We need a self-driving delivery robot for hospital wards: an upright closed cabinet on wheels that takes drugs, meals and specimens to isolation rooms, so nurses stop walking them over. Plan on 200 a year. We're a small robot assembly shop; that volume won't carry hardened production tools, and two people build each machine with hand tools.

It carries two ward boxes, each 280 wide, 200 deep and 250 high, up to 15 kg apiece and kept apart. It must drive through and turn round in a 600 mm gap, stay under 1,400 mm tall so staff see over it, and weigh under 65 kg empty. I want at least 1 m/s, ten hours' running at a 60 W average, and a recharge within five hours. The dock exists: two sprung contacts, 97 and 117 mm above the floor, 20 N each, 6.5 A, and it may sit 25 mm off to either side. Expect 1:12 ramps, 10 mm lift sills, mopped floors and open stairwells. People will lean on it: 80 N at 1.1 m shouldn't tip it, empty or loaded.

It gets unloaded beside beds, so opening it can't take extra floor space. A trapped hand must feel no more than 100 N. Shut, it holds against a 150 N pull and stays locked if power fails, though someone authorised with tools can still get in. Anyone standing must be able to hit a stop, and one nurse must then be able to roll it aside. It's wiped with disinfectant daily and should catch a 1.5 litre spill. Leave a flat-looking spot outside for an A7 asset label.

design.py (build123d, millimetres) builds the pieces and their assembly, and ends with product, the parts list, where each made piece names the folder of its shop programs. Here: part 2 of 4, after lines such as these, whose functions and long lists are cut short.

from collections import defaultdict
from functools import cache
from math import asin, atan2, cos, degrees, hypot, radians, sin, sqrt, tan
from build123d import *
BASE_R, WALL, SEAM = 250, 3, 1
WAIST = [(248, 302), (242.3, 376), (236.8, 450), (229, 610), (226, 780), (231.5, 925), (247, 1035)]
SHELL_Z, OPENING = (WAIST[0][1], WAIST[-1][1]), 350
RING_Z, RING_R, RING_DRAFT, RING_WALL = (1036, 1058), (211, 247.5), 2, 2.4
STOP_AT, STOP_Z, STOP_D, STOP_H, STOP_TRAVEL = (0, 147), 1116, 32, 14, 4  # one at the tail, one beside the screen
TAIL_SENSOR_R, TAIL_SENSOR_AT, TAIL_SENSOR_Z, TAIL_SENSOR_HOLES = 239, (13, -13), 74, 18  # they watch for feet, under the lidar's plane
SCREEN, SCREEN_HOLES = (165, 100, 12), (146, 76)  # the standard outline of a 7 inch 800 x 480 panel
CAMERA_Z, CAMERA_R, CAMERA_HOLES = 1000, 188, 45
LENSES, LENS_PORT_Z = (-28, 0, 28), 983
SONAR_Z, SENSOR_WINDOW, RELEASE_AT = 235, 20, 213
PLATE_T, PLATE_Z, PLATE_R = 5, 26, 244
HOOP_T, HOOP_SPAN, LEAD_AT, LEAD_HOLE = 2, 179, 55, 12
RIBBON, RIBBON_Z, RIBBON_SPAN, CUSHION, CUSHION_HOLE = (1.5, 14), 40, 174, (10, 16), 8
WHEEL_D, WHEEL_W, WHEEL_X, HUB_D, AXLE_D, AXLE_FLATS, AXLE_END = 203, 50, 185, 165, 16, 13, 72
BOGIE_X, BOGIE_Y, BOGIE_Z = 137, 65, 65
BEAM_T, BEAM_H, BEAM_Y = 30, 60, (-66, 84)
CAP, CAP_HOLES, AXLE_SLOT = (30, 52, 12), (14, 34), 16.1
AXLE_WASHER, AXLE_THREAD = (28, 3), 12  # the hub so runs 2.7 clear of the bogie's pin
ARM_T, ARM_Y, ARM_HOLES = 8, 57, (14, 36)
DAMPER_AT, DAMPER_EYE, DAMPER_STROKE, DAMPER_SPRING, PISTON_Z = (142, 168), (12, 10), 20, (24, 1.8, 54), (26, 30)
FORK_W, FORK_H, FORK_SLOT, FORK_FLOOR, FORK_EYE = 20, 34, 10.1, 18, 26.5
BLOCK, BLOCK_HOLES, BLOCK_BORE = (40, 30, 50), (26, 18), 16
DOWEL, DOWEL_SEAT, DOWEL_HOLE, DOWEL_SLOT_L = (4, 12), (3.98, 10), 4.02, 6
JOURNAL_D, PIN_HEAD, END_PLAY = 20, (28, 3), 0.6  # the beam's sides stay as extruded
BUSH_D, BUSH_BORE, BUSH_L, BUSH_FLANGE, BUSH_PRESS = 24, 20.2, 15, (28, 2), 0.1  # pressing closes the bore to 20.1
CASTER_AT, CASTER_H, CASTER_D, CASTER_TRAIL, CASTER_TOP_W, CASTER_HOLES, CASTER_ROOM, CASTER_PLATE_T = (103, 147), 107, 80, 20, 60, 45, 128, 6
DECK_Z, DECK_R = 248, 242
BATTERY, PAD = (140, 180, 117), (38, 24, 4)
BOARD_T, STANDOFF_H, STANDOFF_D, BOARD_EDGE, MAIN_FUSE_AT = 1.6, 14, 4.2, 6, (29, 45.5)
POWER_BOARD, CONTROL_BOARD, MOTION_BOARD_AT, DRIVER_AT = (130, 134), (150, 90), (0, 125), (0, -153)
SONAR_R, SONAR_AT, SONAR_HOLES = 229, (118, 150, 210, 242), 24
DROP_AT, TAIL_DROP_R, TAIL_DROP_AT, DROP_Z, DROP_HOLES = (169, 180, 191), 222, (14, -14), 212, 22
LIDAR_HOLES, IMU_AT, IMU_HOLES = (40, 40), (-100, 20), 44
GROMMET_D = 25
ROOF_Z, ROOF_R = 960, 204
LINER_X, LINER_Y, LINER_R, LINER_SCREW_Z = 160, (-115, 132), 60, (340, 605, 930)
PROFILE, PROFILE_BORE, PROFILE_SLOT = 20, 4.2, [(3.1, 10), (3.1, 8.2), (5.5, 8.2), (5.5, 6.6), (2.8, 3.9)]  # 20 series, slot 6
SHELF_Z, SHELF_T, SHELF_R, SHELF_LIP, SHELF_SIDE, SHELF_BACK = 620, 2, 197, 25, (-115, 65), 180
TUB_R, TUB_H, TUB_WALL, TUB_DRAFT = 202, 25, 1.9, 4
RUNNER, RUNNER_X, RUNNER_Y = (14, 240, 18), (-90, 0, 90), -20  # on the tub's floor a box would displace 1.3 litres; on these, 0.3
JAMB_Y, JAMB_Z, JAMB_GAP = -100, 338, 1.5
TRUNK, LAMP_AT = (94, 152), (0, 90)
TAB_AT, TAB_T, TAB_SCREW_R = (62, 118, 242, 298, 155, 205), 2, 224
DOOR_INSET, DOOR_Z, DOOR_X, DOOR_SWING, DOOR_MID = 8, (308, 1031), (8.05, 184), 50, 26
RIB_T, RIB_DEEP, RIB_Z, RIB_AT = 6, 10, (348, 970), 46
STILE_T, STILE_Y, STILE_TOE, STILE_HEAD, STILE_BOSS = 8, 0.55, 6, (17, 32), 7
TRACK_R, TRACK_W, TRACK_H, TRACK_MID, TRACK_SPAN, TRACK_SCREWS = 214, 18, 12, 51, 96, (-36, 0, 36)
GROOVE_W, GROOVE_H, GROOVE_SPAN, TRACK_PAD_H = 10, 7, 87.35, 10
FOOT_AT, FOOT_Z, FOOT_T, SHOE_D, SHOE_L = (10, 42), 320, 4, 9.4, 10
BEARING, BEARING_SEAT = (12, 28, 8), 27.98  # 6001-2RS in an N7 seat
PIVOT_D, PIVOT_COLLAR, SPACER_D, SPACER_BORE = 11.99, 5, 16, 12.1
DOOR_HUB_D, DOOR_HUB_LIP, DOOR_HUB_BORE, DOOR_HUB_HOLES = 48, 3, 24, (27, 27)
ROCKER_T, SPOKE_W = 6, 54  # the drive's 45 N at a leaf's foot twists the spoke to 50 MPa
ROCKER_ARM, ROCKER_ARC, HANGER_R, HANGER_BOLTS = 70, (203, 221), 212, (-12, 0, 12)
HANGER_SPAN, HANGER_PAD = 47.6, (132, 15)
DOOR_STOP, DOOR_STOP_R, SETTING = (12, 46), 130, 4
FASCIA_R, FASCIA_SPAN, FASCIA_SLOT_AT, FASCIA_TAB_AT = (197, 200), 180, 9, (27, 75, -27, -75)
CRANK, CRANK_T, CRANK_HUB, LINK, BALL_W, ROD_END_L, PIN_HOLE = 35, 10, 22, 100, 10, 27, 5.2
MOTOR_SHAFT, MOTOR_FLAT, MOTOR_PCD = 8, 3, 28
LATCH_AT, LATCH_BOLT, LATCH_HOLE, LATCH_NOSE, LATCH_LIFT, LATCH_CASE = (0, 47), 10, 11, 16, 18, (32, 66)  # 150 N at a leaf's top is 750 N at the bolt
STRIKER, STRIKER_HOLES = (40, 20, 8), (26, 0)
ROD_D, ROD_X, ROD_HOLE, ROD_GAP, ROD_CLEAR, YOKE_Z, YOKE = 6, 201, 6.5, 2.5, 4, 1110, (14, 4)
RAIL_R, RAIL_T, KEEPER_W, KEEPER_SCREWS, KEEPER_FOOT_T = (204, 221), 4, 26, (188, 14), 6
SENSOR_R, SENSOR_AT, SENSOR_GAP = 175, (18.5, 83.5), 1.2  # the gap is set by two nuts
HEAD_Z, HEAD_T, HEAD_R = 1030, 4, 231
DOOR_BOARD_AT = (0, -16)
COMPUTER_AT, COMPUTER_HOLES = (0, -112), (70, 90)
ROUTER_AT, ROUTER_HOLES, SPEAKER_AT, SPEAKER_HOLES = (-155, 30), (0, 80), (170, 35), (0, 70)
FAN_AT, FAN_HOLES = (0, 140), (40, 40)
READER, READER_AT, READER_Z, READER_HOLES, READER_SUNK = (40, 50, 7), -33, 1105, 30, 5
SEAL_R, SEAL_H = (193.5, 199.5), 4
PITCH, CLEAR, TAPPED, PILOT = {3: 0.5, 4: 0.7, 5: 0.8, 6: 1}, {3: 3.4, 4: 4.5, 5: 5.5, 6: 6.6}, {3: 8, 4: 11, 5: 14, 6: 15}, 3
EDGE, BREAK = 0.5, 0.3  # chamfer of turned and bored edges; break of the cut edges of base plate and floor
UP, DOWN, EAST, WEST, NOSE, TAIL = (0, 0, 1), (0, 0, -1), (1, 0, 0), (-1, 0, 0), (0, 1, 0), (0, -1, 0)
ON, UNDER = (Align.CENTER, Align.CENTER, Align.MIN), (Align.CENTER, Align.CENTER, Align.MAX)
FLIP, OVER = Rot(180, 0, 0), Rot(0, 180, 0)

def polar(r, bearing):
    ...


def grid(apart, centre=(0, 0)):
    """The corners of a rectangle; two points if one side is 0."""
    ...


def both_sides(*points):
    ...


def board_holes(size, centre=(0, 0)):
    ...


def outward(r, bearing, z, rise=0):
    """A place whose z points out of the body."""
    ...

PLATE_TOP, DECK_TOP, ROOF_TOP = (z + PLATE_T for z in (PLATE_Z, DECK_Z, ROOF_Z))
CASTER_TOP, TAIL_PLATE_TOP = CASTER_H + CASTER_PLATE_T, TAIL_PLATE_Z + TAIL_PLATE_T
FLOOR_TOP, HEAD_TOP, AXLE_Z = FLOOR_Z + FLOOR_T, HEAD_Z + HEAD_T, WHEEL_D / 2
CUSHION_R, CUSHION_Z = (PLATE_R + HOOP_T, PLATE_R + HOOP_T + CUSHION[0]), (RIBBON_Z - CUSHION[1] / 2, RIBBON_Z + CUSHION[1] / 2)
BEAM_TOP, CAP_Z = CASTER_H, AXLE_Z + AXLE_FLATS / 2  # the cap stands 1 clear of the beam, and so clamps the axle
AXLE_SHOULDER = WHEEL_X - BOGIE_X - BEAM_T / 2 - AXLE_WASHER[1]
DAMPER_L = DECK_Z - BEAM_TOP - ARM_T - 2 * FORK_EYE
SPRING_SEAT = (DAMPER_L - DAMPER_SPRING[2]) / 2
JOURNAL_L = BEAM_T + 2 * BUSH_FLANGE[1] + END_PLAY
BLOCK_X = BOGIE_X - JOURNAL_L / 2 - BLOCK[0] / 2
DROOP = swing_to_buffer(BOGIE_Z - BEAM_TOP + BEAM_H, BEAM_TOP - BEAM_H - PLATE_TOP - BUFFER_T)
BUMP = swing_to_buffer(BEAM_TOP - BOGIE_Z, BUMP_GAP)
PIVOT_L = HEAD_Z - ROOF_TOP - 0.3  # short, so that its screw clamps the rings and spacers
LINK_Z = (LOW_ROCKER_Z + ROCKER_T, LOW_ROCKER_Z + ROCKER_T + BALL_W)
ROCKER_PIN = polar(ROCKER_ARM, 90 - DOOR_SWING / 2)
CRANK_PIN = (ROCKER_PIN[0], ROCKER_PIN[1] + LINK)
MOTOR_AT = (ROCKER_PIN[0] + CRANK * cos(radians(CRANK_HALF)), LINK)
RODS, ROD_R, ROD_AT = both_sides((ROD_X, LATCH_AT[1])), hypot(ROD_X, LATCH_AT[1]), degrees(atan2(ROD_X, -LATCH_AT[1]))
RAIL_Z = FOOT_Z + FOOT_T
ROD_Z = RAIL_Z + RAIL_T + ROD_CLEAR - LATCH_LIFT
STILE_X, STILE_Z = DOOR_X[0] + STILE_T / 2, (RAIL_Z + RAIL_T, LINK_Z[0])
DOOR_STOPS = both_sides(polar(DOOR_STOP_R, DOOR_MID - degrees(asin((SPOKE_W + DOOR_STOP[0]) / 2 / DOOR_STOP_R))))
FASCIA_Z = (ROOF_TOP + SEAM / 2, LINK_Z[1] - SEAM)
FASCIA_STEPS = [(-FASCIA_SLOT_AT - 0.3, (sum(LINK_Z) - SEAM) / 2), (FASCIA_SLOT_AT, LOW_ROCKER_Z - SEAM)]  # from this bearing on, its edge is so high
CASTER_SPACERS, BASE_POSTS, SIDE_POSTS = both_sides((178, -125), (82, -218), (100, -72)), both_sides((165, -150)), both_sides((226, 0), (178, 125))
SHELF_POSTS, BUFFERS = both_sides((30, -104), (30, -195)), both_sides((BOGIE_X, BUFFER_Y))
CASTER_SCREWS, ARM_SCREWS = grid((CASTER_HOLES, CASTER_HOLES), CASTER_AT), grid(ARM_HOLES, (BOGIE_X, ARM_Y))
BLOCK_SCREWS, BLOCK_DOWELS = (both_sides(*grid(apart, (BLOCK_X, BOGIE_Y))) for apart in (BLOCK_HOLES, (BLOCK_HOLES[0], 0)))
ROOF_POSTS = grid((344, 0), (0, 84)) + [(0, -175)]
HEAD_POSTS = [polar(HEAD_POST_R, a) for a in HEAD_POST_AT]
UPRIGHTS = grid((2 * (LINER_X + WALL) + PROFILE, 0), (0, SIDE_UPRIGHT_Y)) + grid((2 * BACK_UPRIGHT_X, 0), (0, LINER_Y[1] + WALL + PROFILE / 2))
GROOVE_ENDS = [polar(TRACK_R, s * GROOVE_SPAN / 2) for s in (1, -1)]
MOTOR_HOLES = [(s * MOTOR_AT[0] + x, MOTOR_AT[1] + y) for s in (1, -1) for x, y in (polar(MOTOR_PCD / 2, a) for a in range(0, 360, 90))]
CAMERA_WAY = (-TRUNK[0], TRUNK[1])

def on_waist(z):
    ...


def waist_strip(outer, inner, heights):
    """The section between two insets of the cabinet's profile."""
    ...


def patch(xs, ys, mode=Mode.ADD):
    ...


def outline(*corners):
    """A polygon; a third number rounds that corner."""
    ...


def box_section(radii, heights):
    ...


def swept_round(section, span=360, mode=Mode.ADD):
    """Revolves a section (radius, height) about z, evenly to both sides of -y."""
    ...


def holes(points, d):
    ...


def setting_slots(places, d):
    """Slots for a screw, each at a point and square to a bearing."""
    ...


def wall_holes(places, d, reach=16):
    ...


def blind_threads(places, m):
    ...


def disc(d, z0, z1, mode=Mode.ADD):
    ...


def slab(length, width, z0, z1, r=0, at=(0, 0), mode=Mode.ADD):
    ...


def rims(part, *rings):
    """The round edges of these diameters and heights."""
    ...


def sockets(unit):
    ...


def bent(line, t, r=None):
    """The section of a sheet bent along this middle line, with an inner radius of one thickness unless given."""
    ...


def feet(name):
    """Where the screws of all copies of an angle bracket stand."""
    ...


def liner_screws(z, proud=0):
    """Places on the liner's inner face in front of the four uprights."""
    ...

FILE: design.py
def tub_body(inset, top=TUB_H):
    """The tub as a solid, so far inside its outer face."""
    slope = tan(radians(TUB_DRAFT))
    with BuildPart() as body:
        for z in (inset, top):
            back = inset + 0.5 + (TUB_H - z) * slope
            with BuildSketch(Plane.XY.offset(z)) as plan:
                patch((back - LINER_X, LINER_X - back), (-BASE_R, LINER_Y[1] - back))
                fillet(plan.vertices().group_by(Axis.Y)[-1], LINER_R - back)
                Circle(TUB_R - back, mode=Mode.INTERSECT)
                fillet(plan.vertices().group_by(Axis.Y)[0], 30 - back)
        loft(ruled=True)
        fillet(body.edges().group_by(Axis.Z)[0], 8 - inset)
    return body.part


def tub_runner(x, inset):
    """One of the tub's runners as a solid, so far inside its skin; it is bevelled at top and foot."""
    width, length, high = RUNNER
    flare = (high - 5) * tan(radians(TUB_DRAFT))
    with BuildPart() as runner:
        for out, z in ((flare + 3, 0), (flare, 3), (0, high - 2), (-2, high)):
            with BuildSketch(Plane.XY.offset(TUB_WALL + z - inset)):
                with Locations((x, RUNNER_Y)):
                    RectangleRounded(width + 2 * (out - inset), length + 2 * (out - inset), 5 + out - inset)
        loft(ruled=True)
    return runner.part


def make_floor_tub():
    """It holds a spill of 2 litres, from the shelf too, and has no screw, groove or sharp corner to wipe round.
    Its runners are formed in the same sheet, and so are hollow from below."""
    outer, inner = tub_body(0), tub_body(TUB_WALL, TUB_H + 1)
    runners = [(tub_runner(x, 0), tub_runner(x, TUB_WALL)) for x in RUNNER_X]
    with BuildPart() as tub:
        add(outer)
        add(inner, mode=Mode.SUBTRACT)
        for runner, hollow in runners:
            add(runner)
            add(hollow, mode=Mode.SUBTRACT)
    return tub.part


def make_jamb_strip():
    """It carries the liner's side on to the path of the door's rib and stile, and so closes the door's pocket."""
    inset = DOOR_INSET + WALL + RIB_DEEP + JAMB_GAP
    with BuildPart() as strip:
        with BuildSketch():
            with BuildLine():
                front = Spline(*[(-sqrt((r - inset) ** 2 - (LINER_X + 2 * WALL) ** 2), z) for r, z in WAIST])
                Polyline(front @ 1, (JAMB_Y, SHELL_Z[1]), (JAMB_Y, SHELL_Z[0]), front @ 0)
            make_face()
            patch((-BASE_R, 0), (JAMB_Z, ROOF_Z - SEAM), Mode.INTERSECT)
        extrude(amount=WALL, dir=UP)
    return strip.part


def shelf_plan():
    """The flat of the shelf, up to where its lips begin to bend."""
    with BuildSketch() as plan:
        patch((2 * SHELF_T - LINER_X, LINER_X - 2 * SHELF_T), (-BASE_R, LINER_Y[1] - 2 * SHELF_T))
        fillet(plan.vertices().group_by(Axis.Y)[-1], LINER_R - 2 * SHELF_T)
        Circle(SHELF_R, mode=Mode.INTERSECT)
    return plan.sketch


def make_shelf():
    def lip(edge):
        return bent([(edge - 10, -SHELF_T / 2), (edge - SHELF_T / 2, -SHELF_T / 2), (edge - SHELF_T / 2, -SHELF_LIP)], SHELF_T)
    with BuildPart() as shelf:
        extrude(shelf_plan(), SHELF_T, dir=DOWN)
        for turn in (0, 180):
            extrude(Pos(0, SHELF_SIDE[0], 0) * Rot(0, 0, turn) * (Plane.XZ * lip(LINER_X)), SHELF_SIDE[1] - SHELF_SIDE[0], dir=NOSE)
        extrude(Plane.YZ * lip(LINER_Y[1]), SHELF_BACK / 2, both=True)
        wall_holes(liner_screws(LINER_SCREW_Z[1] - SHELF_Z), CLEAR[4])
    return shelf.part


def make_roof():
    with BuildPart() as roof:
        disc(2 * ROOF_R, 0, PLATE_T)
        holes(UPRIGHTS, CLEAR[5])
        holes(ROOF_POSTS + [(0, 0)], CLEAR[6])
        holes([TRUNK], GROMMET_D)
        holes([LAMP_AT] + RODS, 12)
        holes(feet("Camera bracket") + feet("Fascia tab"), 4)
        holes(grid((50, 0), LAMP_AT), 3)
        setting_slots(zip(DOOR_STOPS, (DOOR_MID, -DOOR_MID)), CLEAR[6])
    return roof.part


def make_fascia():
    """Two of these, the upper one turned over, shut off the door drives. They leave a slot of 8 for each spoke, over 20 from any pinch."""
    with BuildPart() as fascia:
        swept_round(box_section(FASCIA_R, FASCIA_Z), FASCIA_SPAN)
        for bearing, z in FASCIA_STEPS:
            with Locations(Pos(0, 0, z) * Rot(0, 0, bearing)):
                Box(BASE_R, 2 * BASE_R, FASCIA_Z[1] - z, align=(Align.MIN, Align.CENTER, Align.MIN), mode=Mode.SUBTRACT)
    return fascia.part


# Door mechanism
def make_door_rib():
    with BuildPart() as rib:
        extrude(waist_strip(DOOR_INSET + WALL + 0.05, DOOR_INSET + WALL + RIB_DEEP, RIB_Z), RIB_T / 2, both=True)
    return rib.part


def stile_plan():
    """A bar along the leaf, with a toe and a head that reach in to its two screws."""
    (low, top), face = STILE_Z, DOOR_INSET + WALL
    with BuildSketch() as plan:
        add(waist_strip(face + 0.05, BASE_R / 2, STILE_Z))
        add(waist_strip(face + RIB_DEEP, BASE_R / 2 + 1, (low + STILE_TOE, top - STILE_HEAD[0])), mode=Mode.SUBTRACT)
        patch((0, TRACK_R - STILE_BOSS), (low, low + STILE_TOE), Mode.SUBTRACT)
        patch((0, HANGER_R - STILE_BOSS), (top - STILE_HEAD[0], top), Mode.SUBTRACT)
        add(outline((HANGER_R - STILE_BOSS, top - STILE_HEAD[0]), *[(on_waist(top - h)[0] - face - RIB_DEEP / 2, top - h) for h in STILE_HEAD]))
    return plan.sketch


def make_door_stile():
    """The steel meeting edge of a leaf, screwed between hanger and lock rail: it also sets the rail's height."""
    low, top = STILE_Z
    with BuildPart() as stile:
        extrude(stile_plan(), STILE_T / 2, both=True)
        blind_threads([Pos(HANGER_R, top) * Rot(-90, 0, 0)], 4)
        wall_holes([Pos(TRACK_R, low) * Rot(90, 0, 0)], CLEAR[4])
    return stile.part


def leaf_bracket(pad, ledge, inner_r, span):
    """A pad that is bonded to a leaf, with a level ledge."""
    face = DOOR_INSET + WALL + 0.05
    with BuildSketch() as section:
        add(waist_strip(face, BASE_R / 2, pad))
        for heights in ((pad[0] - 1, ledge[0]), (ledge[1], pad[1] + 1)):
            add(waist_strip(face + WALL, BASE_R / 2 + 1, heights), mode=Mode.SUBTRACT)
        patch((0, inner_r), pad, Mode.SUBTRACT)
    swept_round(section.sketch, span)


def make_door_hanger():
    stile = Vector(STILE_X, STILE_Y - HANGER_R).rotate(Axis.Z, -DOOR_MID)
    with BuildPart() as hanger:
        leaf_bracket((LINK_Z[0] - HANGER_PAD[1], LINK_Z[1] + HANGER_PAD[1]), LINK_Z, HANGER_R - 8, HANGER_SPAN)
        for s in (1, -1):  # either end of the ledge can lie on a stile
            slab(BASE_R, 2 * BASE_R, ROOF_Z, LINK_Z[0], at=(s * (HANGER_PAD[0] + BASE_R) / 2, 0), mode=Mode.SUBTRACT)
        wall_holes(at([polar(HANGER_R, a) for a in HANGER_BOLTS] + both_sides((stile.X, stile.Y)), sum(LINK_Z) / 2), CLEAR[4])
    return hanger.part


def make_door_foot():
    with BuildPart() as foot:
        leaf_bracket((FOOT_Z - 4, FOOT_Z + 24), (FOOT_Z, FOOT_Z + FOOT_T), TRACK_R - 6.5, 6)
        wall_holes([(0, -TRACK_R, FOOT_Z)], CLEAR[4])
    return foot.part


def make_door_shoe():
    with BuildPart() as shoe:
        disc(SHOE_D, 0, SHOE_L)
        chamfer(rims(shoe, (SHOE_D, SHOE_L)), EDGE)
        Hole(2)
    return shoe.part


def track_slot(span, width):
    with BuildSketch() as plan:
        SlotArc(Edge.make_three_point_arc(*[polar(TRACK_R, a) for a in (-span / 2, 0, span / 2)]), width)
    return plan.sketch


def make_door_track():
    with BuildPart() as track:
        extrude(track_slot(TRACK_SPAN, TRACK_W), TRACK_H, dir=DOWN)
        extrude(track_slot(GROOVE_SPAN, GROOVE_W), GROOVE_H, dir=DOWN, mode=Mode.SUBTRACT)
        with Locations(*GROOVE_ENDS):  # a pocket for the pad at either end, so that one track serves both doors
            Hole(GROOVE_W / 2, TRACK_PAD_H)
        with Locations(*[(*polar(TRACK_R, a), -GROOVE_H) for a in TRACK_SCREWS]):
            CounterSinkHole(CLEAR[3] / 2, 1.12 * 3, counter_sink_angle=90)
    return track.part


def make_track_pad():
    with BuildPart() as pad:
        disc(GROOVE_W + 0.5, 0, TRACK_PAD_H)
    return pad.part


def make_rocker():
    with BuildPart() as rocker:
        with BuildSketch() as plan:
            Circle(ROCKER_ARC[1])
            Circle(ROCKER_ARC[0], mode=Mode.SUBTRACT)
            add(outline((0, 0), polar(BASE_R, DOOR_MID - 16), polar(BASE_R, DOOR_MID + 16)), mode=Mode.INTERSECT)
            fillet(plan.vertices(), 4)
            for (x, y), width in ((polar(ROCKER_ARC[1] - SPOKE_W / 2 - 1, DOOR_MID), SPOKE_W), (ROCKER_PIN, 20), (LATCH_AT, 20)):
                SlotCenterPoint((x / 2, y / 2), (x, y), width)
            with Locations(LATCH_AT):
                RectangleRounded(*STRIKER[:2], 6)
            Circle(DOOR_HUB_D / 2 + 5)
        extrude(amount=ROCKER_T)
        Hole(DOOR_HUB_BORE / 2)
        holes(grid(DOOR_HUB_HOLES) + grid(STRIKER_HOLES, LATCH_AT) + [polar(HANGER_R, DOOR_MID + a) for a in HANGER_BOLTS], CLEAR[4])
        holes([ROCKER_PIN], PIN_HOLE)
        holes([LATCH_AT], LATCH_HOLE)
    return rocker.part


DOOR_HUB_L = 2 * BEARING[2] + DOOR_HUB_LIP


def make_door_hub():
    with BuildPart() as hub:
        disc(DOOR_HUB_D, 0, DOOR_HUB_L)
        Hole(DOOR_HUB_BORE / 2)
        disc(BEARING_SEAT, DOOR_HUB_LIP, DOOR_HUB_L, Mode.SUBTRACT)  # two bearings, shut in between the lip and the rocker
        chamfer(rims(hub, (BEARING_SEAT, DOOR_HUB_L), (DOOR_HUB_D, DOOR_HUB_L), (DOOR_HUB_D, 0)), EDGE)
        blind_threads([(*p, DOOR_HUB_L) for p in grid(DOOR_HUB_HOLES)], 4)
    return hub.part


def make_pivot():
    with BuildPart() as pivot:
        disc(SPACER_D, 0, PIVOT_COLLAR)
        disc(PIVOT_D, PIVOT_COLLAR, PIVOT_L)  # g6: the inner rings stand still and are clamped endwise
        chamfer(rims(pivot, (PIVOT_D, PIVOT_L), (SPACER_D, 0)), EDGE)
        blind_threads([Pos(0, 0, PIVOT_L), FLIP], 6)
    return pivot.part


def make_door_stop():
    d, length = DOOR_STOP
    with BuildPart() as stop:
        disc(d, 0, length)
        chamfer(rims(stop, (d, 0), (d, length)), EDGE)
        blind_threads([FLIP], 6)
    return stop.part


def make_striker():
    """It stands on the lower rocker, so that one bolt locks both doors."""
    with BuildPart() as striker:
        slab(*STRIKER[:2], 0, STRIKER[2], 6)
        Hole(LATCH_HOLE / 2)
        holes(grid(STRIKER_HOLES), 4)
    return striker.part


def make_lock_rail():
    """It trails from a leaf's stile and feet. The rod rides on it until the leaf is shut, and then drops behind its end; slots set that gap."""
    ends = (1, ROD_AT - degrees(asin((ROD_D / 2 + ROD_GAP) / ROD_R)))
    with BuildPart() as rail:
        with BuildSketch() as plan:
            Circle(RAIL_R[1])
            Circle(RAIL_R[0], mode=Mode.SUBTRACT)
            add(outline((0, 0), *[polar(2 * BASE_R, a) for a in ends]), mode=Mode.INTERSECT)
            fillet(plan.vertices().filter_by(lambda v: abs(v.Y) > 1), 1)
        extrude(amount=RAIL_T)
        setting_slots([((STILE_X, STILE_Y - TRACK_R), 0)] + [(polar(TRACK_R, a), a) for a in FOOT_AT], CLEAR[4])
    return rail.part


def make_rod_keeper():
    """The rail runs through it, and it holds the rod above and below the rail; x points to the body's axis."""
    low, high = RAIL_Z - FLOOR_TOP - 1.5, RAIL_Z + RAIL_T - FLOOR_TOP + 1.5
    outer, inner, screw = ROD_R - RAIL_R[1] - 0.6, ROD_R - RAIL_R[0] + 1, ROD_R - KEEPER_SCREWS[0]
    with BuildPart() as keeper:
        extrude(Plane.XZ * outline((outer - 5, 0), (screw + 7, 0), (screw + 7, KEEPER_FOOT_T), (inner + 8, KEEPER_FOOT_T, 2), (inner + 8, high + 12, 3), (outer - 5, high + 12, 3)),
                KEEPER_W / 2, both=True)
        slab(inner - outer, KEEPER_W, low, high, at=((inner + outer) / 2, 0), mode=Mode.SUBTRACT)
        for s in (1, -1):  # room for the end of the track
            slab(30, KEEPER_W, 0, TRACK_H + 0.5, at=(inner - 15, s * (KEEPER_W / 2 + 5)), mode=Mode.SUBTRACT)
        Hole(ROD_HOLE / 2)
        chamfer(rims(keeper, (ROD_HOLE, high + 12)), 2 * EDGE)
        holes(grid((0, KEEPER_SCREWS[1]), (screw, 0)), CLEAR[4])
    return keeper.part


def make_lock_rod():
    length = YOKE_Z - ROD_Z
    with BuildPart() as rod:
        disc(ROD_D, 0, length)
        chamfer(rims(rod, (ROD_D, 0)), EDGE)
        blind_threads([Pos(0, 0, length)], 3)
    return rod.part


def make_lock_yoke():
    """With the dome off it is lifted by hand, which frees the doors without power."""
    with BuildPart() as yoke:
        with BuildSketch():
            SlotCenterToCenter(2 * ROD_X, YOKE[0])
        extrude(amount=YOKE[1])
        Hole(CLEAR[5] / 2)
        holes(grid((2 * ROD_X, 0)), CLEAR[3])
    return yoke.part


def make_crank():
    with BuildPart() as crank:
        with BuildSketch():
            SlotCenterPoint((CRANK / 2, 0), (CRANK, 0), CRANK_HUB)
        extrude(amount=CRANK_T)
        Hole(MOTOR_SHAFT / 2)
        holes([(CRANK, 0)], PIN_HOLE)
        wall_holes([Pos(-CRANK_HUB / 2, 0, CRANK_T / 2) * Rot(0, 90, 0)], 4, CRANK_HUB)
    return crank.part


def make_head_plate():
    with BuildPart() as plate:
        disc(2 * HEAD_R, 0, HEAD_T)
        holes(ROOF_POSTS + [(0, 0)], CLEAR[6])
        holes(HEAD_POSTS, CLEAR[4])
        holes([TRUNK, CAMERA_WAY, LAMP_AT], GROMMET_D)
        holes(grid((2 * MOTOR_AT[0], 0), (0, MOTOR_AT[1])), 20.2)
        holes(MOTOR_HOLES, CLEAR[3])
        holes(grid((2 * CRANK_PIN[0], 0), (0, CRANK_PIN[1])), 12)  # a key reaches the crank pins through these
        holes([LATCH_AT], LATCH_NOSE + 0.2)
        holes(RODS, ROD_HOLE)
        holes([polar(SENSOR_R, s * a) for s in (1, -1) for a in SENSOR_AT], 8.4)
        holes([FAN_AT], 46)
        holes(grid(FAN_HOLES, FAN_AT), 3)
        holes(board_holes(CONTROL_BOARD, DOOR_BOARD_AT), STANDOFF_D)
        holes([polar(TAB_SCREW_R, a) for a in TAB_AT] + feet("Fascia tab"), 4)
        holes(grid(COMPUTER_HOLES, COMPUTER_AT) + grid(ROUTER_HOLES, ROUTER_AT) + grid(SPEAKER_HOLES, SPEAKER_AT), 4)
    return plate.part


# Bought units
def make_wheel_stator():
    with BuildPart() as stator:
        disc(AXLE_D, -AXLE_END, 19)
        disc(140, -13, 13)
        for s in (1, -1):
            slab(4, AXLE_D, -AXLE_END, -AXLE_SHOULDER, at=(s * (AXLE_FLATS / 2 + 2), 0), mode=Mode.SUBTRACT)
    return stator.part


def make_wheel_rotor():
    with BuildPart() as rotor:
        disc(HUB_D, -WHEEL_W / 2, WHEEL_W / 2)
        chamfer(rotor.edges().filter_by(GeomType.CIRCLE), 2)
        disc(142, -15, 15, Mode.SUBTRACT)
        disc(AXLE_D + 0.1, -WHEEL_W / 2, 19.2, Mode.SUBTRACT)
    return rotor.part


def make_tyre():
    with BuildPart() as tyre:
        swept_round(outline((HUB_D / 2, -WHEEL_W / 2), (WHEEL_D / 2, -WHEEL_W / 2, 10), (WHEEL_D / 2, WHEEL_W / 2, 10), (HUB_D / 2, WHEEL_W / 2)))
    return tyre.part


def make_caster_top():
    with BuildPart() as top:
        slab(CASTER_TOP_W, CASTER_TOP_W, CASTER_H - 3, CASTER_H, 6)
        wall_holes([(*p, CASTER_H) for p in grid((CASTER_HOLES, CASTER_HOLES))], CLEAR[6])
        disc(42, CASTER_H - 9, CASTER_H - 3)
        disc(10, CASTER_H - 17, CASTER_H - 9)
        disc(16, CASTER_H - 19, CASTER_H - 17)
    return top.part


def make_caster_fork():
    crown, axle = (CASTER_H - 16.9, CASTER_H - 9.05), (-CASTER_TRAIL, CASTER_D / 2)
    with BuildPart() as fork:
        extrude(Plane.YZ * outline((14, crown[1]), (-22, crown[1]), (axle[0] - 10, axle[1] - 9, 7), (axle[0] + 6, axle[1] - 9, 7), (14, crown[0] - 4)), 15, both=True)
        slab(24, 100, 0, crown[0], mode=Mode.SUBTRACT)
        disc(42, *crown)
        disc(10.1, *crown, Mode.SUBTRACT)
        with Locations((0, *axle)):
            Cylinder(4, 33, rotation=(0, 90, 0))
    return fork.part


def make_caster_wheel():
    with BuildPart() as wheel:
        disc(CASTER_D, -11, 11)
        fillet(wheel.edges().filter_by(GeomType.CIRCLE), 5)
        disc(20, -11.9, 11.9)
        Hole(4.05)
    return wheel.part


def damper_eye(z):
    with Locations(Pos(0, 0, z) * Rot(0, 90, 0)):
        Cylinder(DAMPER_EYE[0] / 2, DAMPER_EYE[1])
        Cylinder(2.55, DAMPER_EYE[1], mode=Mode.SUBTRACT)


def make_damper_tube():
    with BuildPart() as tube:
        damper_eye(0)
        disc(8, 4, SPRING_SEAT)
        disc(DAMPER_SPRING[0] + 2, SPRING_SEAT - 3, SPRING_SEAT)
        disc(18, SPRING_SEAT, 46)
        disc(14, PISTON_Z[0] - DAMPER_STROKE / 2, PISTON_Z[1] + DAMPER_STROKE / 2, Mode.SUBTRACT)
        disc(5.05, PISTON_Z[1], 46, Mode.SUBTRACT)
    return tube.part


def make_damper_rod():
    seat = DAMPER_L - SPRING_SEAT
    with BuildPart() as rod:
        damper_eye(DAMPER_L)
        disc(8, seat, DAMPER_L - 4)
        disc(DAMPER_SPRING[0] + 2, seat, seat + 3)
        disc(20, seat - 3, seat)
        disc(5, PISTON_Z[1], seat)
        disc(13.95, *PISTON_Z)
    return rod.part


def make_damper_spring():
    outer, wire, length = DAMPER_SPRING
    return make_round(outer, 0, length, outer - 2 * wire)


def make_battery():
    with BuildPart() as battery:
        slab(100, 50, 45, 65, 10, (0, BATTERY[1] / 2))  # the handle
        slab(92, 42, 45, 65, 6, (0, BATTERY[1] / 2), Mode.SUBTRACT)
        slab(*BATTERY[:2], 0, BATTERY[2], 6)
        sockets("Battery")
    return battery.part

def make_boxed(unit, case, flange, fixing, m):
    """A cased unit on a 2 mm mounting flange."""
    with BuildPart() as boxed:
        slab(*flange, 0, 2, 2)
        holes(fixing, CLEAR[m])
        slab(*case[:2], 0, case[2], 2)
        sockets(unit)
    return boxed.part


def make_wheel_driver():
    return make_boxed("Wheel driver", (126, 90, 31), CONTROL_BOARD, board_holes(CONTROL_BOARD), 3)


def make_computer():
    case = make_boxed("Computer", (130, 80, 38), (84, 100), grid(COMPUTER_HOLES), 4)
    with BuildPart() as computer:
        add(case)
        with Locations((0, 0, 38)), GridLocations(10, 1, 12, 1):
            Box(3, 74, 6, align=ON)
    return computer.part


def make_router():
    case = make_boxed("Router", (50, 68, 24), (20, 90), grid(ROUTER_HOLES), 4)
    with BuildPart() as router:
        add(case)
        with Locations(*grid((36, 0), (0, -6))):
            disc(9, 24, 110)  # the two aerials
    return router.part


def make_speaker():
    case = make_boxed("Speaker", (30, 58, 60), (20, 80), grid(SPEAKER_HOLES), 4)
    with BuildPart() as speaker:
        add(case)
        with Locations(Pos(15, 0, 35) * Rot(0, 90, 0)):
            Cone(8, 21, 5, align=UNDER, mode=Mode.SUBTRACT)
    return speaker.part


def make_inertial_unit():
    return make_boxed("Inertial unit", (34, 34, 14), (52, 14), grid((IMU_HOLES, 0)), 3)


def make_drop_sensor():
    case = make_boxed("Drop sensor", (12, 14, 12), (10, 30), grid((0, DROP_HOLES)), 3)
    with BuildPart() as sensor:
        add(case)
        disc(8, -4, 0)
    return sensor.part


def tapped_holes(points, d, z0, z1):
    with Locations(*points):
        disc(d, z0, z1, Mode.SUBTRACT)


def make_sonar():
    with BuildPart() as sonar:
        slab(22, 34, -26, 0, 2)
        with Locations(Pos(-11, 0, SONAR_Z - DECK_Z) * Rot(0, -90, 0)):
            Cylinder(8, 6, align=ON)
        tapped_holes(grid((0, SONAR_HOLES)), 3, -7, 0)
        sockets("Sonar")
    return sonar.part


def make_tail_sensor():
    with BuildPart() as sensor:
        slab(26, 16, -8, 0, 2)
        disc(8, 0, BASE_R - TAIL_SENSOR_R - 0.5)
        tapped_holes(grid((TAIL_SENSOR_HOLES, 0)), 3, -7, 0)
        sockets("Tail sensor")
    return sensor.part


def make_lidar():
    with BuildPart() as lidar:
        disc(76, 0, 21)
        disc(70, 21, 41)
        fillet(rims(lidar, (70, 41)), 3)
        tapped_holes(grid(LIDAR_HOLES), 3, 0, 7)
        sockets("Lidar")
    return lidar.part


def make_bumper_cushion():
    """Soft sponge between hoop and ribbon switch: the ribbon closes first, and then rides in on it."""
    with BuildPart() as cushion:
        swept_round(box_section(CUSHION_R, CUSHION_Z), RIBBON_SPAN)
        wall_holes([outward(sum(CUSHION_R) / 2, LEAD_AT, RIBBON_Z)], CUSHION_HOLE)  # punched for the lead
    return cushion.part


def make_bumper_switch():
    r = CUSHION_R[1]
    with BuildPart() as ribbon:
        swept_round(box_section((r, r + RIBBON[0]), (RIBBON_Z - RIBBON[1] / 2, RIBBON_Z + RIBBON[1] / 2)), RIBBON_SPAN)
        with Locations(outward(PLATE_R - 0.2, LEAD_AT, RIBBON_Z)):
            Cylinder(2.2, r - PLATE_R + 1, align=ON)  # the lead's sleeve
    return ribbon.part


def make_main_switch():
    with BuildPart() as switch:
        disc(27, 0, 2)
        slab(12, 18, 2, 4.5, 3)
        disc(22, -14, 0)
        disc(20, -28, -14)
        with Locations((0, 0, -28)), GridLocations(11, 1, 2, 1):
            Box(0.8, 6.3, 8, align=UNDER)  # 6.3 mm tabs, DIN 46244
    return switch.part


def make_release_switch():
    """Its flush button is drawn as one with the body."""
    with BuildPart() as switch:
        disc(27, 0, 2.5)
        chamfer(rims(switch, (27, 2.5)), 1)
        disc(18, 2, 2.5, Mode.SUBTRACT)
        disc(22, -14, 0)
        disc(20, -24, -14)
    return switch.part


def make_stop_switch():
    with BuildPart() as switch:
        disc(29, 0, 3)
        disc(22, -14, 0)
        disc(21, -40, -14)
        disc(12.1, -4, 3, Mode.SUBTRACT)
        disc(15, -6 - STOP_TRAVEL, -4, Mode.SUBTRACT)
    return switch.part


def make_stop_button():
    with BuildPart() as button:
        disc(STOP_D, 3 + STOP_TRAVEL, STOP_H)
        fillet(rims(button, (STOP_D, STOP_H)), 5)
        disc(12, -4, 3 + STOP_TRAVEL)
        disc(14.8, -6, -4)
    return button.part


def make_door_motor():
    with BuildPart() as motor:
        disc(36, 0, 38)
        disc(32, 38, 80)
        disc(20, -2, 0)
        disc(MOTOR_SHAFT + 0.05, -2, 12, Mode.SUBTRACT)
        disc(16.1, 11.95, 16.05, Mode.SUBTRACT)
        tapped_holes([polar(MOTOR_PCD / 2, a) for a in range(0, 360, 90)], 3, 0, 8)
        sockets("Door motor")
    return motor.part


def make_door_motor_shaft():
    tip = LINK_Z[1] + 1 - HEAD_TOP
    with BuildPart() as shaft:
        disc(MOTOR_SHAFT - 0.02, tip, 12)
        chamfer(rims(shaft, (MOTOR_SHAFT - 0.02, tip)), EDGE)
        disc(16, 12, 16)
        slab(2, MOTOR_SHAFT, tip, tip + 15, at=(-MOTOR_FLAT - 1, 0), mode=Mode.SUBTRACT)
    return shaft.part


def make_latch():
    with BuildPart() as latch:
        disc(LATCH_CASE[0], 0, LATCH_CASE[1])
        disc(LATCH_NOSE, -20, 0)
        disc(LATCH_BOLT + 0.1, -20, LATCH_CASE[1], Mode.SUBTRACT)
        disc(14.1, 5, 30 + LATCH_LIFT, Mode.SUBTRACT)
    return latch.part


def make_latch_bolt():
    """While a rod rides on its rail, the tip stays clear above both rockers."""
    tip, top = LINK_Z[1] + ROCKER_T + 1 + ROD_CLEAR - LATCH_LIFT - HEAD_TOP, YOKE_Z - HEAD_TOP
    with BuildPart() as bolt:
        disc(LATCH_BOLT, tip, top)
        chamfer(rims(bolt, (LATCH_BOLT, tip)), 1)
        disc(14, 5, 30)
        disc(5, top - 10, top, Mode.SUBTRACT)
    return bolt.part


def make_door_switch():
    with BuildPart() as switch:
        disc(8, 0, 46)
        disc(6, 46, 50)
    return switch.part


def make_lamp():
    with BuildPart() as lamp:
        disc(62, -3, 0)
        disc(40, -9, -3)
        fillet(rims(lamp, (40, -9)), 4)
        disc(10, 0, 8)
        holes(grid((50, 0)), CLEAR[3])
    return lamp.part


def make_fan():
    with BuildPart() as fan:
        slab(50, 50, 0, 15, 4)
        Hole(23.5)
        holes(grid(FAN_HOLES), CLEAR[3])
        disc(22, 0, 14)
        with PolarLocations(17, 4):
            Box(15, 3, 2, align=ON)
        with Locations((0, 0, 8)), PolarLocations(16, 7):
            Box(12.5, 11, 1, rotation=(40, 0, 0))
    return fan.part


def make_depth_camera():
    with BuildPart() as camera:
        slab(90, 25, 0, 25, 9)
        tapped_holes(grid((CAMERA_HOLES, 0)), 3, 0, 6)
        tapped_holes([(x, 0) for x in LENSES], 9, 24, 25)  # the lenses
        sockets("Depth camera")
    return camera.part


def make_badge_reader():
    with BuildPart() as reader:
        slab(*READER[:2], 0, READER[2], 3)
        tapped_holes(grid((0, READER_HOLES)), 3, 0, 6)
        sockets("Badge reader")
    return reader.part


def make_screen():
    with BuildPart() as screen:
        slab(*SCREEN[:2], -SCREEN[2], 0, 1)
        tapped_holes(grid(SCREEN_HOLES), 3, -SCREEN[2], 7 - SCREEN[2])
        sockets("Screen")
    return screen.part


def led_radius(z):
    return RING_R[0] + RING_WALL + RING_DRAFT * (RING_Z[1] - z) / (RING_Z[1] - RING_Z[0] - RING_WALL) + 0.05


def make_led_strip():
    low, high = RING_Z[0] + 8, RING_Z[1] - 4
    with BuildPart() as strip:
        swept_round(outline((led_radius(low), low), (led_radius(low) + 2.5, low), (led_radius(high) + 2.5, high), (led_radius(high), high)), 358)
    return strip.part


def make_rod_end():
    with BuildPart() as end:
        Cylinder(9, 6)
        with Locations(Rot(-90, 0, 0)):
            disc(9, 8, ROD_END_L)
            disc(5, ROD_END_L - 13, ROD_END_L, Mode.SUBTRACT)
        Sphere(5.6, mode=Mode.SUBTRACT)
    return end.part


def make_rod_end_ball():
    """The ball, 8 wide, and its two 1 mm spacers are drawn as one."""
    with BuildPart() as ball:
        Sphere(5.55)
        Cylinder(6, BALL_W - 2, mode=Mode.INTERSECT)
        Cylinder(3.9, BALL_W)
        Hole(2.53)
    return ball.part


def make_grommet():
    with BuildPart() as grommet:
        disc(GROMMET_D + 5, 0, 2)
        disc(GROMMET_D + 0.4, -7, 0)
        Hole(GROMMET_D / 2 - 2)
    return grommet.part


def make_dome_seal():
    """A dam round the hatch, on which the dome closes."""
    with BuildPart() as seal:
        swept_round(box_section(SEAL_R, (0, SEAL_H)))
    return seal.part


def make_tie_mount():
    with BuildPart() as mount:
        slab(16, 16, 0, 1.5, 2)
        slab(8, 6, 1.5, 5)
        slab(4, 6, 1.5, 3.5, mode=Mode.SUBTRACT)
    return mount.part


# Standard parts
def hexagon(flats, z0, z1, mode=Mode.ADD):
    with BuildSketch(Plane.XY.offset(z0)) as plan:
        RegularPolygon(flats / 2, 6, major_radius=False)
    extrude(plan.sketch, z1 - z0, dir=UP, mode=mode)


def make_screw(kind, m, length):
    head, high, key = {"Button": ({3: 5.7, 4: 7.6, 5: 9.5, 6: 10.5}[m], 0.55 * m, 0.62 * m), "Cap": (1.5 * m + 1, m, 0.8 * m), "Sunk": (2.24 * m, 0, 0.62 * m), "Set": (m, 0, m / 2)}[kind]
    shank = [(0, -length), (0.38 * m, -length), (m / 2, 0.12 * m - length)]
    top = {"Button": [(m / 2, 0), (head / 2, 0), (head / 2, 0.3 * high), (0.38 * head, 0.75 * high), (0.23 * head, high)],
           "Cap": [(m / 2, 0), (head / 2, 0), (head / 2, high)], "Sunk": [(m / 2, (m - head) / 2), (head / 2, 0)], "Set": [(m / 2, 0)]}[kind]
    with BuildPart() as screw:
        swept_round(outline(*shank, *top, (0, high)))
        hexagon(key, high - 0.4 * m, high, Mode.SUBTRACT)
    return screw.part


def make_nut(m, flats, high, collar=0):
    with BuildPart() as nut:
        hexagon(flats, 0, high)
        if collar:
            disc(flats - 0.5, high, high + collar)
        Hole(m / 2)
    return nut.part


def make_slot_nut():
    with BuildPart() as nut:
        half = [(2.9, 1.2), (2.9, 0), (5, 0), (5, -1.6), (3.2, -3.5)]
        extrude(Plane.YZ * outline(*half, *[(-y, z) for y, z in reversed(half)]), 8, both=True)
        with Locations((5, 0, PROFILE_SLOT[-1][1] - PROFILE_SLOT[1][1] + 1.5)):
            Sphere(1.5)  # the sprung ball bears on the slot's floor, and keeps the nut where it is put
        Hole(2)
    return nut.part


def make_dowel():
    with BuildPart() as dowel:
        disc(DOWEL[0], 0, DOWEL[1])
        chamfer(dowel.edges().filter_by(GeomType.CIRCLE), 0.4)
    return dowel.part


def make_round(d, z0, z1, bore=0):
    """Washers, sleeves, threaded rod, standoffs and bearing rings."""
    with BuildPart() as part:
        disc(d, z0, z1)
        if bore:
            disc(bore, z0, z1, Mode.SUBTRACT)
    return part.part


# Pieces
ALU, SHEET_ALU, STEEL, ACETAL, TURNED_STEEL = "aluminium 6061-T6", "aluminium 5052-H32", "mild steel S235", "acetal (POM)", "free-cutting steel 11SMnPb30"
WHITE, BLACK = "#eceff3 plastic", "black plastic"
MADE = {
    "Bumper": ("rubber EPDM", "black rubber"), "Tail skirt": ("ABS", WHITE), "Nose skirt": ("ABS", WHITE),
    "Charging carrier": ("PA12", WHITE), "Charging strip": ("copper", "copper"),
    "Lower trim": ("ABS", BLACK), "Upper trim": ("ABS", BLACK), "Side shell": ("ABS", WHITE), "Nose shell": ("ABS", WHITE),
    "Right leaf": ("ABS", WHITE), "Left leaf": ("ABS", WHITE), "Door nosing": ("rubber EPDM", "#565b5e plastic"), "Door plate": (SHEET_ALU, "#8a8c94 paint"),
    "Light ring": ("PC", "#7cc4ff plastic"), "Head band": ("ABS", "#7f8a9b paint"), "Dome": ("ABS", "#bcd9f2 plastic"), "Dome clip": ("PA12", WHITE),
    "Dome block": ("PA12", WHITE), "Screen bezel": ("PA12", BLACK), "Screen panel": ("acrylic", "clear"),
    "Base plate": (STEEL, "black paint"), "Bumper hoop": (STEEL, "black paint"), "Caster plate": (STEEL, "zinc steel"), "Tail plate": (SHEET_ALU, "aluminium"),
    "Caster spacer": (ALU, "aluminium"), "Base post": (ALU, "aluminium"), "Side post": (ALU, "aluminium"), "Shelf post": (ALU, "aluminium"), "Stop post": (ALU, "aluminium"),
    "Bogie beam": (ALU, "aluminium"), "Bogie arm": (STEEL, "zinc steel"), "Bogie block": (ALU, "aluminium"), "Bogie pin": ("stainless steel 303", "stainless steel"),
    "Bogie bush": (ACETAL, WHITE), "Axle cap": (STEEL, "zinc steel"), "Buffer": ("rubber NR", "black rubber"),
    "Battery guard": ("steel DC01", "zinc steel"), "Battery pad": ("foam", "black rubber"), "Battery stop": ("steel DC01", "zinc steel"),
    "Skirt post": (ALU, "aluminium"), "Deck": (SHEET_ALU, "black paint"), "Slot spacer": (TURNED_STEEL, "blackened steel"),
    "Power board": ("FR4", "green"), "Motion board": ("FR4", "green"), "Door board": ("FR4", "green"),
    "Floor": (SHEET_ALU, "black paint"), "Upright": ("aluminium 6063-T6", "aluminium"), "Liner": ("ABS", "#d5dbe0 plastic"), "Shelf": ("stainless steel 304", "stainless steel"),
    "Roof": (SHEET_ALU, "aluminium"), "Roof post": (ALU, "aluminium"), "Shell hook": (SHEET_ALU, "aluminium"), "Shell tab": (SHEET_ALU, "aluminium"),
    "Door rib": ("ABS", WHITE), "Door hanger": ("PA12", WHITE), "Door foot": ("PA12", WHITE), "Door shoe": ("PA6", WHITE), "Door track": (ACETAL, BLACK),
    "Track pad": ("rubber NR", "black rubber"), "Rocker": (STEEL, "zinc steel"), "Door hub": (ALU, "aluminium"), "Pivot": ("stainless steel 303", "stainless steel"),
    "Middle spacer": ("stainless steel 303", "stainless steel"), "Top spacer": ("stainless steel 303", "stainless steel"), "Striker": (STEEL, "zinc steel"),
    "Crank": (STEEL, "zinc steel"), "Head plate": (SHEET_ALU, "aluminium"), "Head post": (ALU, "aluminium"),
    "Lock rail": (STEEL, "zinc steel"), "Rod keeper": ("PA12", WHITE), "Lock rod": ("stainless steel 303", "stainless steel"), "Lock yoke": (STEEL, "zinc steel"),
    "Floor tub": ("ABS", "#d5dbe0 plastic"), "Jamb strip": ("rubber EPDM", "#565b5e plastic"),
    "Camera bracket": (SHEET_ALU, "aluminium"), "Drop bracket": (SHEET_ALU, "aluminium"), "Switch bracket": (SHEET_ALU, "aluminium"), "Reader bracket": ("PA12", WHITE),
    "Damper fork": (ALU, "aluminium"), "Axle washer": (STEEL, "zinc steel"), "Door stile": (STEEL, "zinc steel"),
    "Tongue nosing": ("rubber EPDM", "#565b5e plastic"), "Door stop": ("stainless steel 303", "stainless steel"), "Fascia": ("ABS", "#d5dbe0 plastic"), "Fascia tab": (SHEET_ALU, "aluminium"),
}


def thread(male, d, z0, z1, at=(0, 0), pitch=None):
    return {"male": male, "d": d, "pitch": pitch or PITCH[d], "from": [*at, z0], "to": [*at, z1]}


def unit(name, material, finish, grams, threads=()):
    return {"bought": name, "material": material, "finish": finish, "grams": grams} | ({"threads": list(threads)} if threads else {})


HUB_MOTOR = "8 inch brushless hub servo motor 24 V 250 W 7 N m, with spring-applied brake of 8 N m, two sealed ball bearings, 4096-pulse encoder and polyurethane tyre"
CASTER, GEARMOTOR = "swivel castor 80 mm, 107 high, 700 N, ball race and sealed wheel bearings", "DC gear motor 36 mm 24 V 10 W 200:1, 2 N m, with Hall encoder"
SOLENOID, STOP, ROD_END = "solenoid bolt actuator 22-30 V 36 W at 25% duty, 10 mm through bolt, 18 mm stroke, spring return, with bolt-home contact", "emergency stop switch 22 mm, 2 NC, 24 V 3 A, twist release", "rod end M5 female, series K, with two spacers"
DAMPER = "coil-over oil damper, 80 between rubber-bushed eyes, 20 stroke, 6 N s/mm, blowing off at 80 N as it shortens; compression spring 2 N/mm, free length 64"
BOUGHT = {
    "Damper tube": unit(DAMPER, "aluminium", "dark grey paint", 30), "Damper rod": unit(DAMPER, "steel", "chrome", 22), "Damper spring": unit(DAMPER, "spring steel", "zinc steel", 10),
    "Wheel stator": unit(HUB_MOTOR, "steel", "steel", 1900, [thread(True, AXLE_D, AXLE_THREAD - AXLE_END, -AXLE_END, pitch=1.5)]),
    "Wheel rotor": unit(HUB_MOTOR, "aluminium", "dark grey paint", 1300), "Tyre": unit(HUB_MOTOR, "TPU", "black rubber", 600),
    "Caster top": unit(CASTER, "steel", "zinc steel", 160), "Caster fork": unit(CASTER, "steel", "zinc steel", 150), "Caster wheel": unit(CASTER, "TPU", "#55585c plastic", 80),
    "Battery": unit("LiFePO4 battery pack 25.6 V 25 Ah with BMS protection, thermistor and charge counter on RS485, 40 A", "ABS", "#2466c8 plastic", 5200),
    "Wheel driver": unit("dual brushless servo driver 20-48 V, 15 A continuous and 30 A peak a channel, CANopen", "aluminium", "dark grey paint", 430),
    "Computer": unit("embedded computer 9-36 V 20 W with CAN and audio amplifier", "aluminium", "dark grey paint", 600),
    "Router": unit("Wi-Fi and LTE router, USB 5 V 3 W, with two aerials", "ABS", BLACK, 130),
    "Speaker": unit("boxed loudspeaker 8 ohm 3 W", "ABS", BLACK, 80),
    "Inertial unit": unit("inertial sensor, 6 axes, RS485, 5 V 0.2 W", "aluminium", "#b03a2e paint", 30),
    "Drop sensor": unit("time-of-flight drop sensor, 4 degree beam, 0.02 to 2 m, 5 V 0.1 W", "ABS", BLACK, 4),
    "Tail sensor": unit("time-of-flight sensor, 8 x 8 zones over 60 degrees, 0.02 to 1.5 m, RS485, 5 V 0.3 W", "ABS", WHITE, 6, [thread(False, 3, 0, -7, p) for p in grid((TAIL_SENSOR_HOLES, 0))]),
    "Sonar": unit("ultrasonic sensor, RS485, 5 V 0.1 W", "ABS", WHITE, 25, [thread(False, 3, 0, -7, p) for p in grid((0, SONAR_HOLES))]),
    "Lidar": unit("360 degree lidar sensor 25 m, USB 5 V 2.5 W", "PC", BLACK, 190, [thread(False, 3, 0, 7, p) for p in grid(LIDAR_HOLES)]),
    "Bumper cushion": unit("self-adhesive soft EPDM sponge strip 16 x 10, 760 long", "foam", "black rubber", 15),
    "Bumper switch": unit("self-adhesive ribbon switch 14 x 1.5 x 780 with 8k2 end resistor, 24 V 0.1 A", "PVC", "#d9b521 plastic", 30),
    "Main switch": unit("round rocker switch 22 mm, 32 V DC 25 A", "PA6", BLACK, 15, [thread(True, 22, 0, -14, pitch=1)]),
    "Release switch": unit("momentary push switch 22 mm, flush, 1 NO, 36 V DC 3 A", "stainless steel 304", "stainless steel", 25, [thread(True, 22, 0, -14, pitch=1)]),
    "Stop switch": unit(STOP, "PA6", "dark grey plastic", 30, [thread(True, 22, 0, -14, pitch=1)]), "Stop button": unit(STOP, "PA6", "#a3141c plastic", 9),
    "Panel nut": unit("panel nut M22x1", "brass", "chrome", 5, [thread(False, 22, 0, 4, pitch=1)]),
    "Door motor": unit(GEARMOTOR, "steel", "steel", 330, [thread(False, 3, 0, 8, polar(MOTOR_PCD / 2, a)) for a in range(0, 360, 90)]),
    "Door motor shaft": unit(GEARMOTOR, "steel", "steel", 22),
    "Latch": unit(SOLENOID, "steel", "zinc steel", 310, [thread(True, LATCH_NOSE, 0, -20, pitch=1.5)]),
    "Latch bolt": unit(SOLENOID, "steel", "steel", 85, [thread(False, 5, YOKE_Z - HEAD_TOP, YOKE_Z - HEAD_TOP - 10)]),
    "Door switch": unit("inductive proximity sensor M8x1, 2 mm range, NPN open collector, 10-30 V 0.2 W", "brass", "chrome", 14, [thread(True, 8, 0, 46, pitch=1)]),
    "Lamp": unit("LED cabinet lamp 12 V 2 W", "PC", WHITE, 25),
    "Fan": unit("fan 50 x 15, 12 V 1.5 W", "PBT-GF30", BLACK, 26),
    "Depth camera": unit("stereo depth camera, USB 5 V 2 W", "aluminium", "dark grey paint", 75, [thread(False, 3, 0, 6, p) for p in grid((CAMERA_HOLES, 0))]),
    "Badge reader": unit("RFID badge reader, UART, 5 V 0.3 W", "ABS", BLACK, 15, [thread(False, 3, 0, 6, p) for p in grid((0, READER_HOLES))]),
    "Screen": unit("7 inch capacitive touch screen 800 x 480, USB-C 5 V 3 W", "glass", "#101820 plastic", 230, [thread(False, 3, -SCREEN[2], 7 - SCREEN[2], p) for p in grid(SCREEN_HOLES)]),
    "LED strip": unit("self-adhesive blue LED strip 12 V 5 W, 1350 long", "silicone", "#3d9bff plastic", 40),
    "Rod end": unit(ROD_END, "steel", "zinc steel", 14, [{"male": False, "d": 5, "pitch": PITCH[5], "from": [0, ROD_END_L, 0], "to": [0, ROD_END_L - 13, 0]}]),
    "Rod end ball": unit(ROD_END, "steel", "steel", 4),
    "Grommet": unit("sleeve grommet 25 x 21", "rubber", "black rubber", 2),
    "Tie mount": unit("self-adhesive cable tie mount 16 x 16", "PA6", BLACK, 0.6),
    "Dome seal": unit("self-adhesive soft EPDM sponge strip 6 x 4, 1235 long", "foam", "black rubber", 4),
    "Contact sleeve": unit("brass spacer 5 x 3.2 x 8.5", "brass", "brass", 0.8),
    "Slot nut": unit("T-slot nut M4 for slot 6, with spring ball", "steel", "zinc steel", 2, [thread(False, 4, 1.2, -3.5)]),
    "Bearing inner": {"bought": "BEARING 6001"}, "Bearing outer": {"bought": "BEARING 6001"}, "Standoff": {"bought": f"STANDOFF M3x{STANDOFF_H}"},
    "Link rod": {"bought": "ROD M5x66"}, "Dowel": {"bought": "ISO2338 4x12"}, "Insert M4": {"bought": "INSERT M4x6"},
    "Washer M3": {"bought": "ISO7089 M3", "finish": "brass"}, "Washer M6": unit("DIN 440 washer 6.6 x 22 x 2", "steel", "zinc steel", 5.4),
    "Nut M3": {"bought": "ISO4032 M3", "finish": "brass"}, "Lock nut M3": {"bought": "ISO10511 M3"}, "Lock nut M4": {"bought": "ISO10511 M4"}, "Lock nut M5": {"bought": "ISO7040 M5"},
    "Thin nut M5": {"bought": "ISO4035 M5"}, "Thin nut M8": {"bought": "ISO4035 M8x1"}, "Thin nut M16": {"bought": "ISO4035 M16x1.5"},
}
# Every screw that has no lock nut is bought with a locking patch on its thread.
SCREW_NORMS = {"Button": "ISO7380", "Cap": "ISO4762", "Sunk": "ISO10642", "Set": "ISO4026"}

# Where each copy stands, in the order of assembly
PLACES, BODIES, JOINS, ORDER = defaultdict(list), defaultdict(list, frame=[]), [], []
JOINTS, STOPS, LOOPS, SPRINGS, DRIVES, WHEELS = [], [], [], [], [], []
benches = [ORDER]


def at(points, z, turn=Rot(0, 0, 0)):
    return [Pos(*p, z) * turn for p in points]


def point(place, local=(0, 0, 0)):
    return [round(v, 4) for v in (place * Pos(*local)).position]


def heading(place, local=UP):
    return [round(v, 5) for v in (place * Pos(*local)).position - place.position]


def place_of(copy):
    name, _, number = copy.rpartition("-")
    return PLACES[name][int(number) - 1]


def stand(name, places, body="frame"):
    copies = [f"{name}-{len(PLACES[name]) + k + 1}" for k in range(len(places))]
    PLACES[name] += places
    BODIES[body] += copies
    return copies


def step(copies, way=UP, travel=40, **more):
    benches[-1].append({"put": copies} | (more or {"from": list(way), "travel": travel}))


def put(name, places, way=None, travel=40, body="frame", join=None, **more):
    """Fits copies, each along its own z unless a way is given."""
    copies, ways = stand(name, places, body), defaultdict(list)
    for copy, place in zip(copies, places):
        ways[tuple(way or heading(place))].append(copy)
        if join:
            JOINS.append([copy, *join])
    for each, together in ways.items():
        step(together, each, travel, **more)
    return copies


def screws(kind, m, length, places, body="frame", name=None, finish=None, **more):
    name = name or f"{kind} screw M{m}x{length}"
    BOUGHT[name] = {"bought": f"{SCREW_NORMS[kind]} M{m}x{length}"} | ({"finish": finish} if finish else {})
    return put(name, places, travel=length + 1, body=body, **more)


def begin_group():
    benches.append([])


def end_group(name, way=UP, travel=40, **more):
    steps = benches.pop()
    benches[-1].append({"group": name, "steps": steps})
    step(["@" + name], way, travel, **more)


def joint(name, kind, on, moves, where, axis, span=None, **more):
    JOINTS.append({"name": name, "type": kind, "on": on, "moves": moves, "at": list(where), "axis": list(axis)} | ({"range": list(span)} if span else {}) | more)


SIDES, ENDS = (("right", 1), ("left", -1)), (("nose", 1), ("tail", -1))
TIES = {}


def tie_mounts(on, **places):
    TIES.update(zip(places, put("Tie mount", list(places.values()), travel=6, join=(on, "glue"))))


def fit_chassis():
    put("Base plate", [Pos(0, 0, PLATE_Z)])
    for _, end in ENDS:
        put("Bumper hoop", [Rot(0, 0, 90 + 90 * end)], (0, end, 0), 250, join=("Base plate-1", "weld"))  # MIG stitch welds
    for (_, end), hoop in zip(ENDS, ("Bumper hoop-1", "Bumper hoop-2")):
        turn, way = Rot(0, 0, 90 + 90 * end), (0, end, 0)
        cushion, = put("Bumper cushion", [turn], way, 270, join=(hoop, "glue"))
        put("Bumper switch", [turn], way, 270, join=(cushion, "glue"))
        put("Bumper", [turn], way, 270, join=(hoop, "glue"))
    put("Caster spacer", at(CASTER_SPACERS, PLATE_TOP))
    put("Shelf post", at(SHELF_POSTS, PLATE_TOP))
    screws("Button", 6, 16, at(CASTER_SPACERS + SHELF_POSTS, PLATE_Z, FLIP))
    put("Buffer", at(BUFFERS, PLATE_TOP), join=("Base plate-1", "glue"))


def fit_caster(name, x, y, body):
    fork, wheel, axle = f"{name} swivel", f"{name} caster", (x, y - CASTER_TRAIL, CASTER_D / 2)
    caster = stand("Caster top", [Pos(x, y)], body) + stand("Caster fork", [Pos(x, y)], fork) + stand("Caster wheel", [Pos(axle) * Rot(0, 90, 0)], wheel)
    step(caster, DOWN)
    screws("Button", 6, 10, at(grid((CASTER_HOLES, CASTER_HOLES), (x, y)), CASTER_H - 3, FLIP), body)
    joint(fork, "hinge", body, fork, (x, y, CASTER_H - 13), UP)
    joint(wheel, "hinge", fork, wheel, axle, WEST)
    WHEELS.append([wheel, caster[2]])


def handed(s, z, t):
    """A flat piece as cut on the right, and turned over on the left."""
    return Pos(0, 0, z) if s > 0 else Pos(0, 0, z + t) * OVER


def fit_damper(side, s):
    """Its spring holds the body back on the tail casters, and its oil holds the nod of a stop; its valve lets the nose caster jump a sill."""
    bogie, tube, rod, spot = f"{side} bogie", f"{side} damper", f"{side} damper rod", (s * DAMPER_AT[0], DAMPER_AT[1])
    low, high = (Pos(*spot, z) for z in (BEAM_TOP + ARM_T + FORK_EYE, DECK_Z - FORK_EYE))
    put("Damper fork", at([spot], BEAM_TOP + ARM_T), body=bogie)
    screws("Cap", 6, 20, at([spot], BEAM_TOP, FLIP), bogie)
    damper = stand("Damper tube", [low], tube) + stand("Damper rod", [low], rod) + stand("Damper spring", [low * Pos(0, 0, SPRING_SEAT)], tube)
    step(damper)
    put("Damper fork", at([spot], DECK_Z, FLIP), UP)
    for eye, body in ((low, bogie), (high, "frame")):
        screws("Cap", 5, 30, [eye * Rot(0, -90 * s, 0) * Pos(0, 0, FORK_W / 2)], body)
        put("Lock nut M5", [eye * Rot(0, 90 * s, 0) * Pos(0, 0, FORK_W / 2)], travel=12, body=body)
    joint(tube, "hinge", bogie, tube, point(low), EAST)
    joint(rod, "slide", tube, rod, point(low, (0, 0, PISTON_Z[1])), UP)
    LOOPS.append({"between": [rod, "frame"], "at": point(high), "axis": list(EAST)})
    SPRINGS.append({"copy": damper[2], "from": [tube, point(low, (0, 0, SPRING_SEAT))], "to": [rod, point(high, (0, 0, -SPRING_SEAT))]})


def fit_bogie(side, s):
    bogie, wheel, out, within = f"{side} bogie", f"{side} wheel", Rot(0, 90 * s, 0), Rot(0, -90 * s, 0)
    on_pin = lambda x: Pos(s * x, BOGIE_Y, BOGIE_Z)
    joint(f"{side} suspension", "hinge", "frame", bogie, point(on_pin(BOGIE_X)), WEST, (-DROOP, BUMP))  # below 0 the drive wheel drops into a dip
    begin_group()
    beam, = put("Bogie beam", [Pos(s * BOGIE_X, 0, BEAM_TOP)], body=bogie)
    flange = BEAM_T / 2 + BUSH_FLANGE[1]
    for place in (on_pin(BOGIE_X - flange) * out, on_pin(BOGIE_X + flange) * within):
        put("Bogie bush", [place], heading(place, DOWN), body=bogie, join=(beam, "press"))
    put("Bogie pin", [on_pin(BOGIE_X + JOURNAL_L / 2 + PIN_HEAD[1]) * within], (s, 0, 0), 80)
    block, = put("Bogie block", [Pos(s * BLOCK_X, BOGIE_Y, PLATE_TOP)], (-s, 0, 0), 45)
    put("Dowel", at([p for p in BLOCK_DOWELS if p[0] * s > 0], PLATE_Z + 1), DOWN, join=(block, "press"))
    put("Washer M6", [on_pin(BLOCK_X - BLOCK[0] / 2) * within])
    screws("Button", 6, 16, [on_pin(BLOCK_X - BLOCK[0] / 2 - 2) * within])
    put("Bogie arm", [handed(s, BEAM_TOP, ARM_T)], UP, body=bogie)
    screws("Cap", 6, 20, at([(s * x, y) for x, y in ARM_SCREWS], BEAM_TOP + ARM_T), bogie)
    fit_damper(side, s)
    fit_caster(f"nose {side}", s * CASTER_AT[0], CASTER_AT[1], bogie)
    hub = [Pos(s * WHEEL_X, 0, AXLE_Z) * out]
    stator, rotor, tyre = stand("Wheel stator", hub, bogie) + stand("Wheel rotor", hub, wheel) + stand("Tyre", hub, wheel)
    begin_group()
    step([stator, rotor, tyre])
    put("Axle washer", [Pos(s * (BOGIE_X + BEAM_T / 2), 0, AXLE_Z) * out], (-s, 0, 0), 50, body=bogie)
    end_group(f"{side} hub motor", travel=180)  # laid into the open slot, lead and all
    put("Axle cap", [Pos(s * BOGIE_X, 0, CAP_Z)], body=bogie)
    put("Thin nut M16", [Pos(s * (BOGIE_X - BEAM_T / 2), 0, AXLE_Z) * within], body=bogie)  # 10 N m draw the axle onto its washer
    screws("Cap", 6, 25, at(grid(CAP_HOLES, (s * BOGIE_X, 0)), CAP_Z + CAP[2]), bogie)  # tightened to 5 N m
    end_group(f"{side} wheel module", travel=260)
    screws("Button", 6, 16, at([p for p in BLOCK_SCREWS if p[0] * s > 0], PLATE_Z, FLIP))
    STOPS.extend({"joint": f"{side} suspension", "at": end, "between": [beam, f"Buffer-{k + (s < 0)}"]} for end, k in ((-DROOP, 1), (BUMP, 3)))
    joint(wheel, "hinge", bogie, wheel, (s * WHEEL_X, 0, AXLE_Z), WEST)
    DRIVES.append({"joint": wheel, "by": [stator, rotor], "rated": 7, "peak": 14, "speed": 680, "brake": True})
    WHEELS.append([wheel, tyre])


def fit_tail_caster(side, s):
    post = [p for p in BASE_POSTS if p[0] * s > 0]
    begin_group()
    put("Caster plate", [handed(s, CASTER_H, CASTER_PLATE_T)], UP)
    fit_caster(f"tail {side}", s * CASTER_AT[0], -CASTER_AT[1], "frame")
    put("Base post", at(post, CASTER_TOP))
    screws("Button", 6, 16, at(post, CASTER_H, FLIP))
    end_group(f"{side} tail caster", travel=260)
    screws("Button", 6, 16, at([p for p in CASTER_SPACERS if p[0] * s > 0], CASTER_TOP))
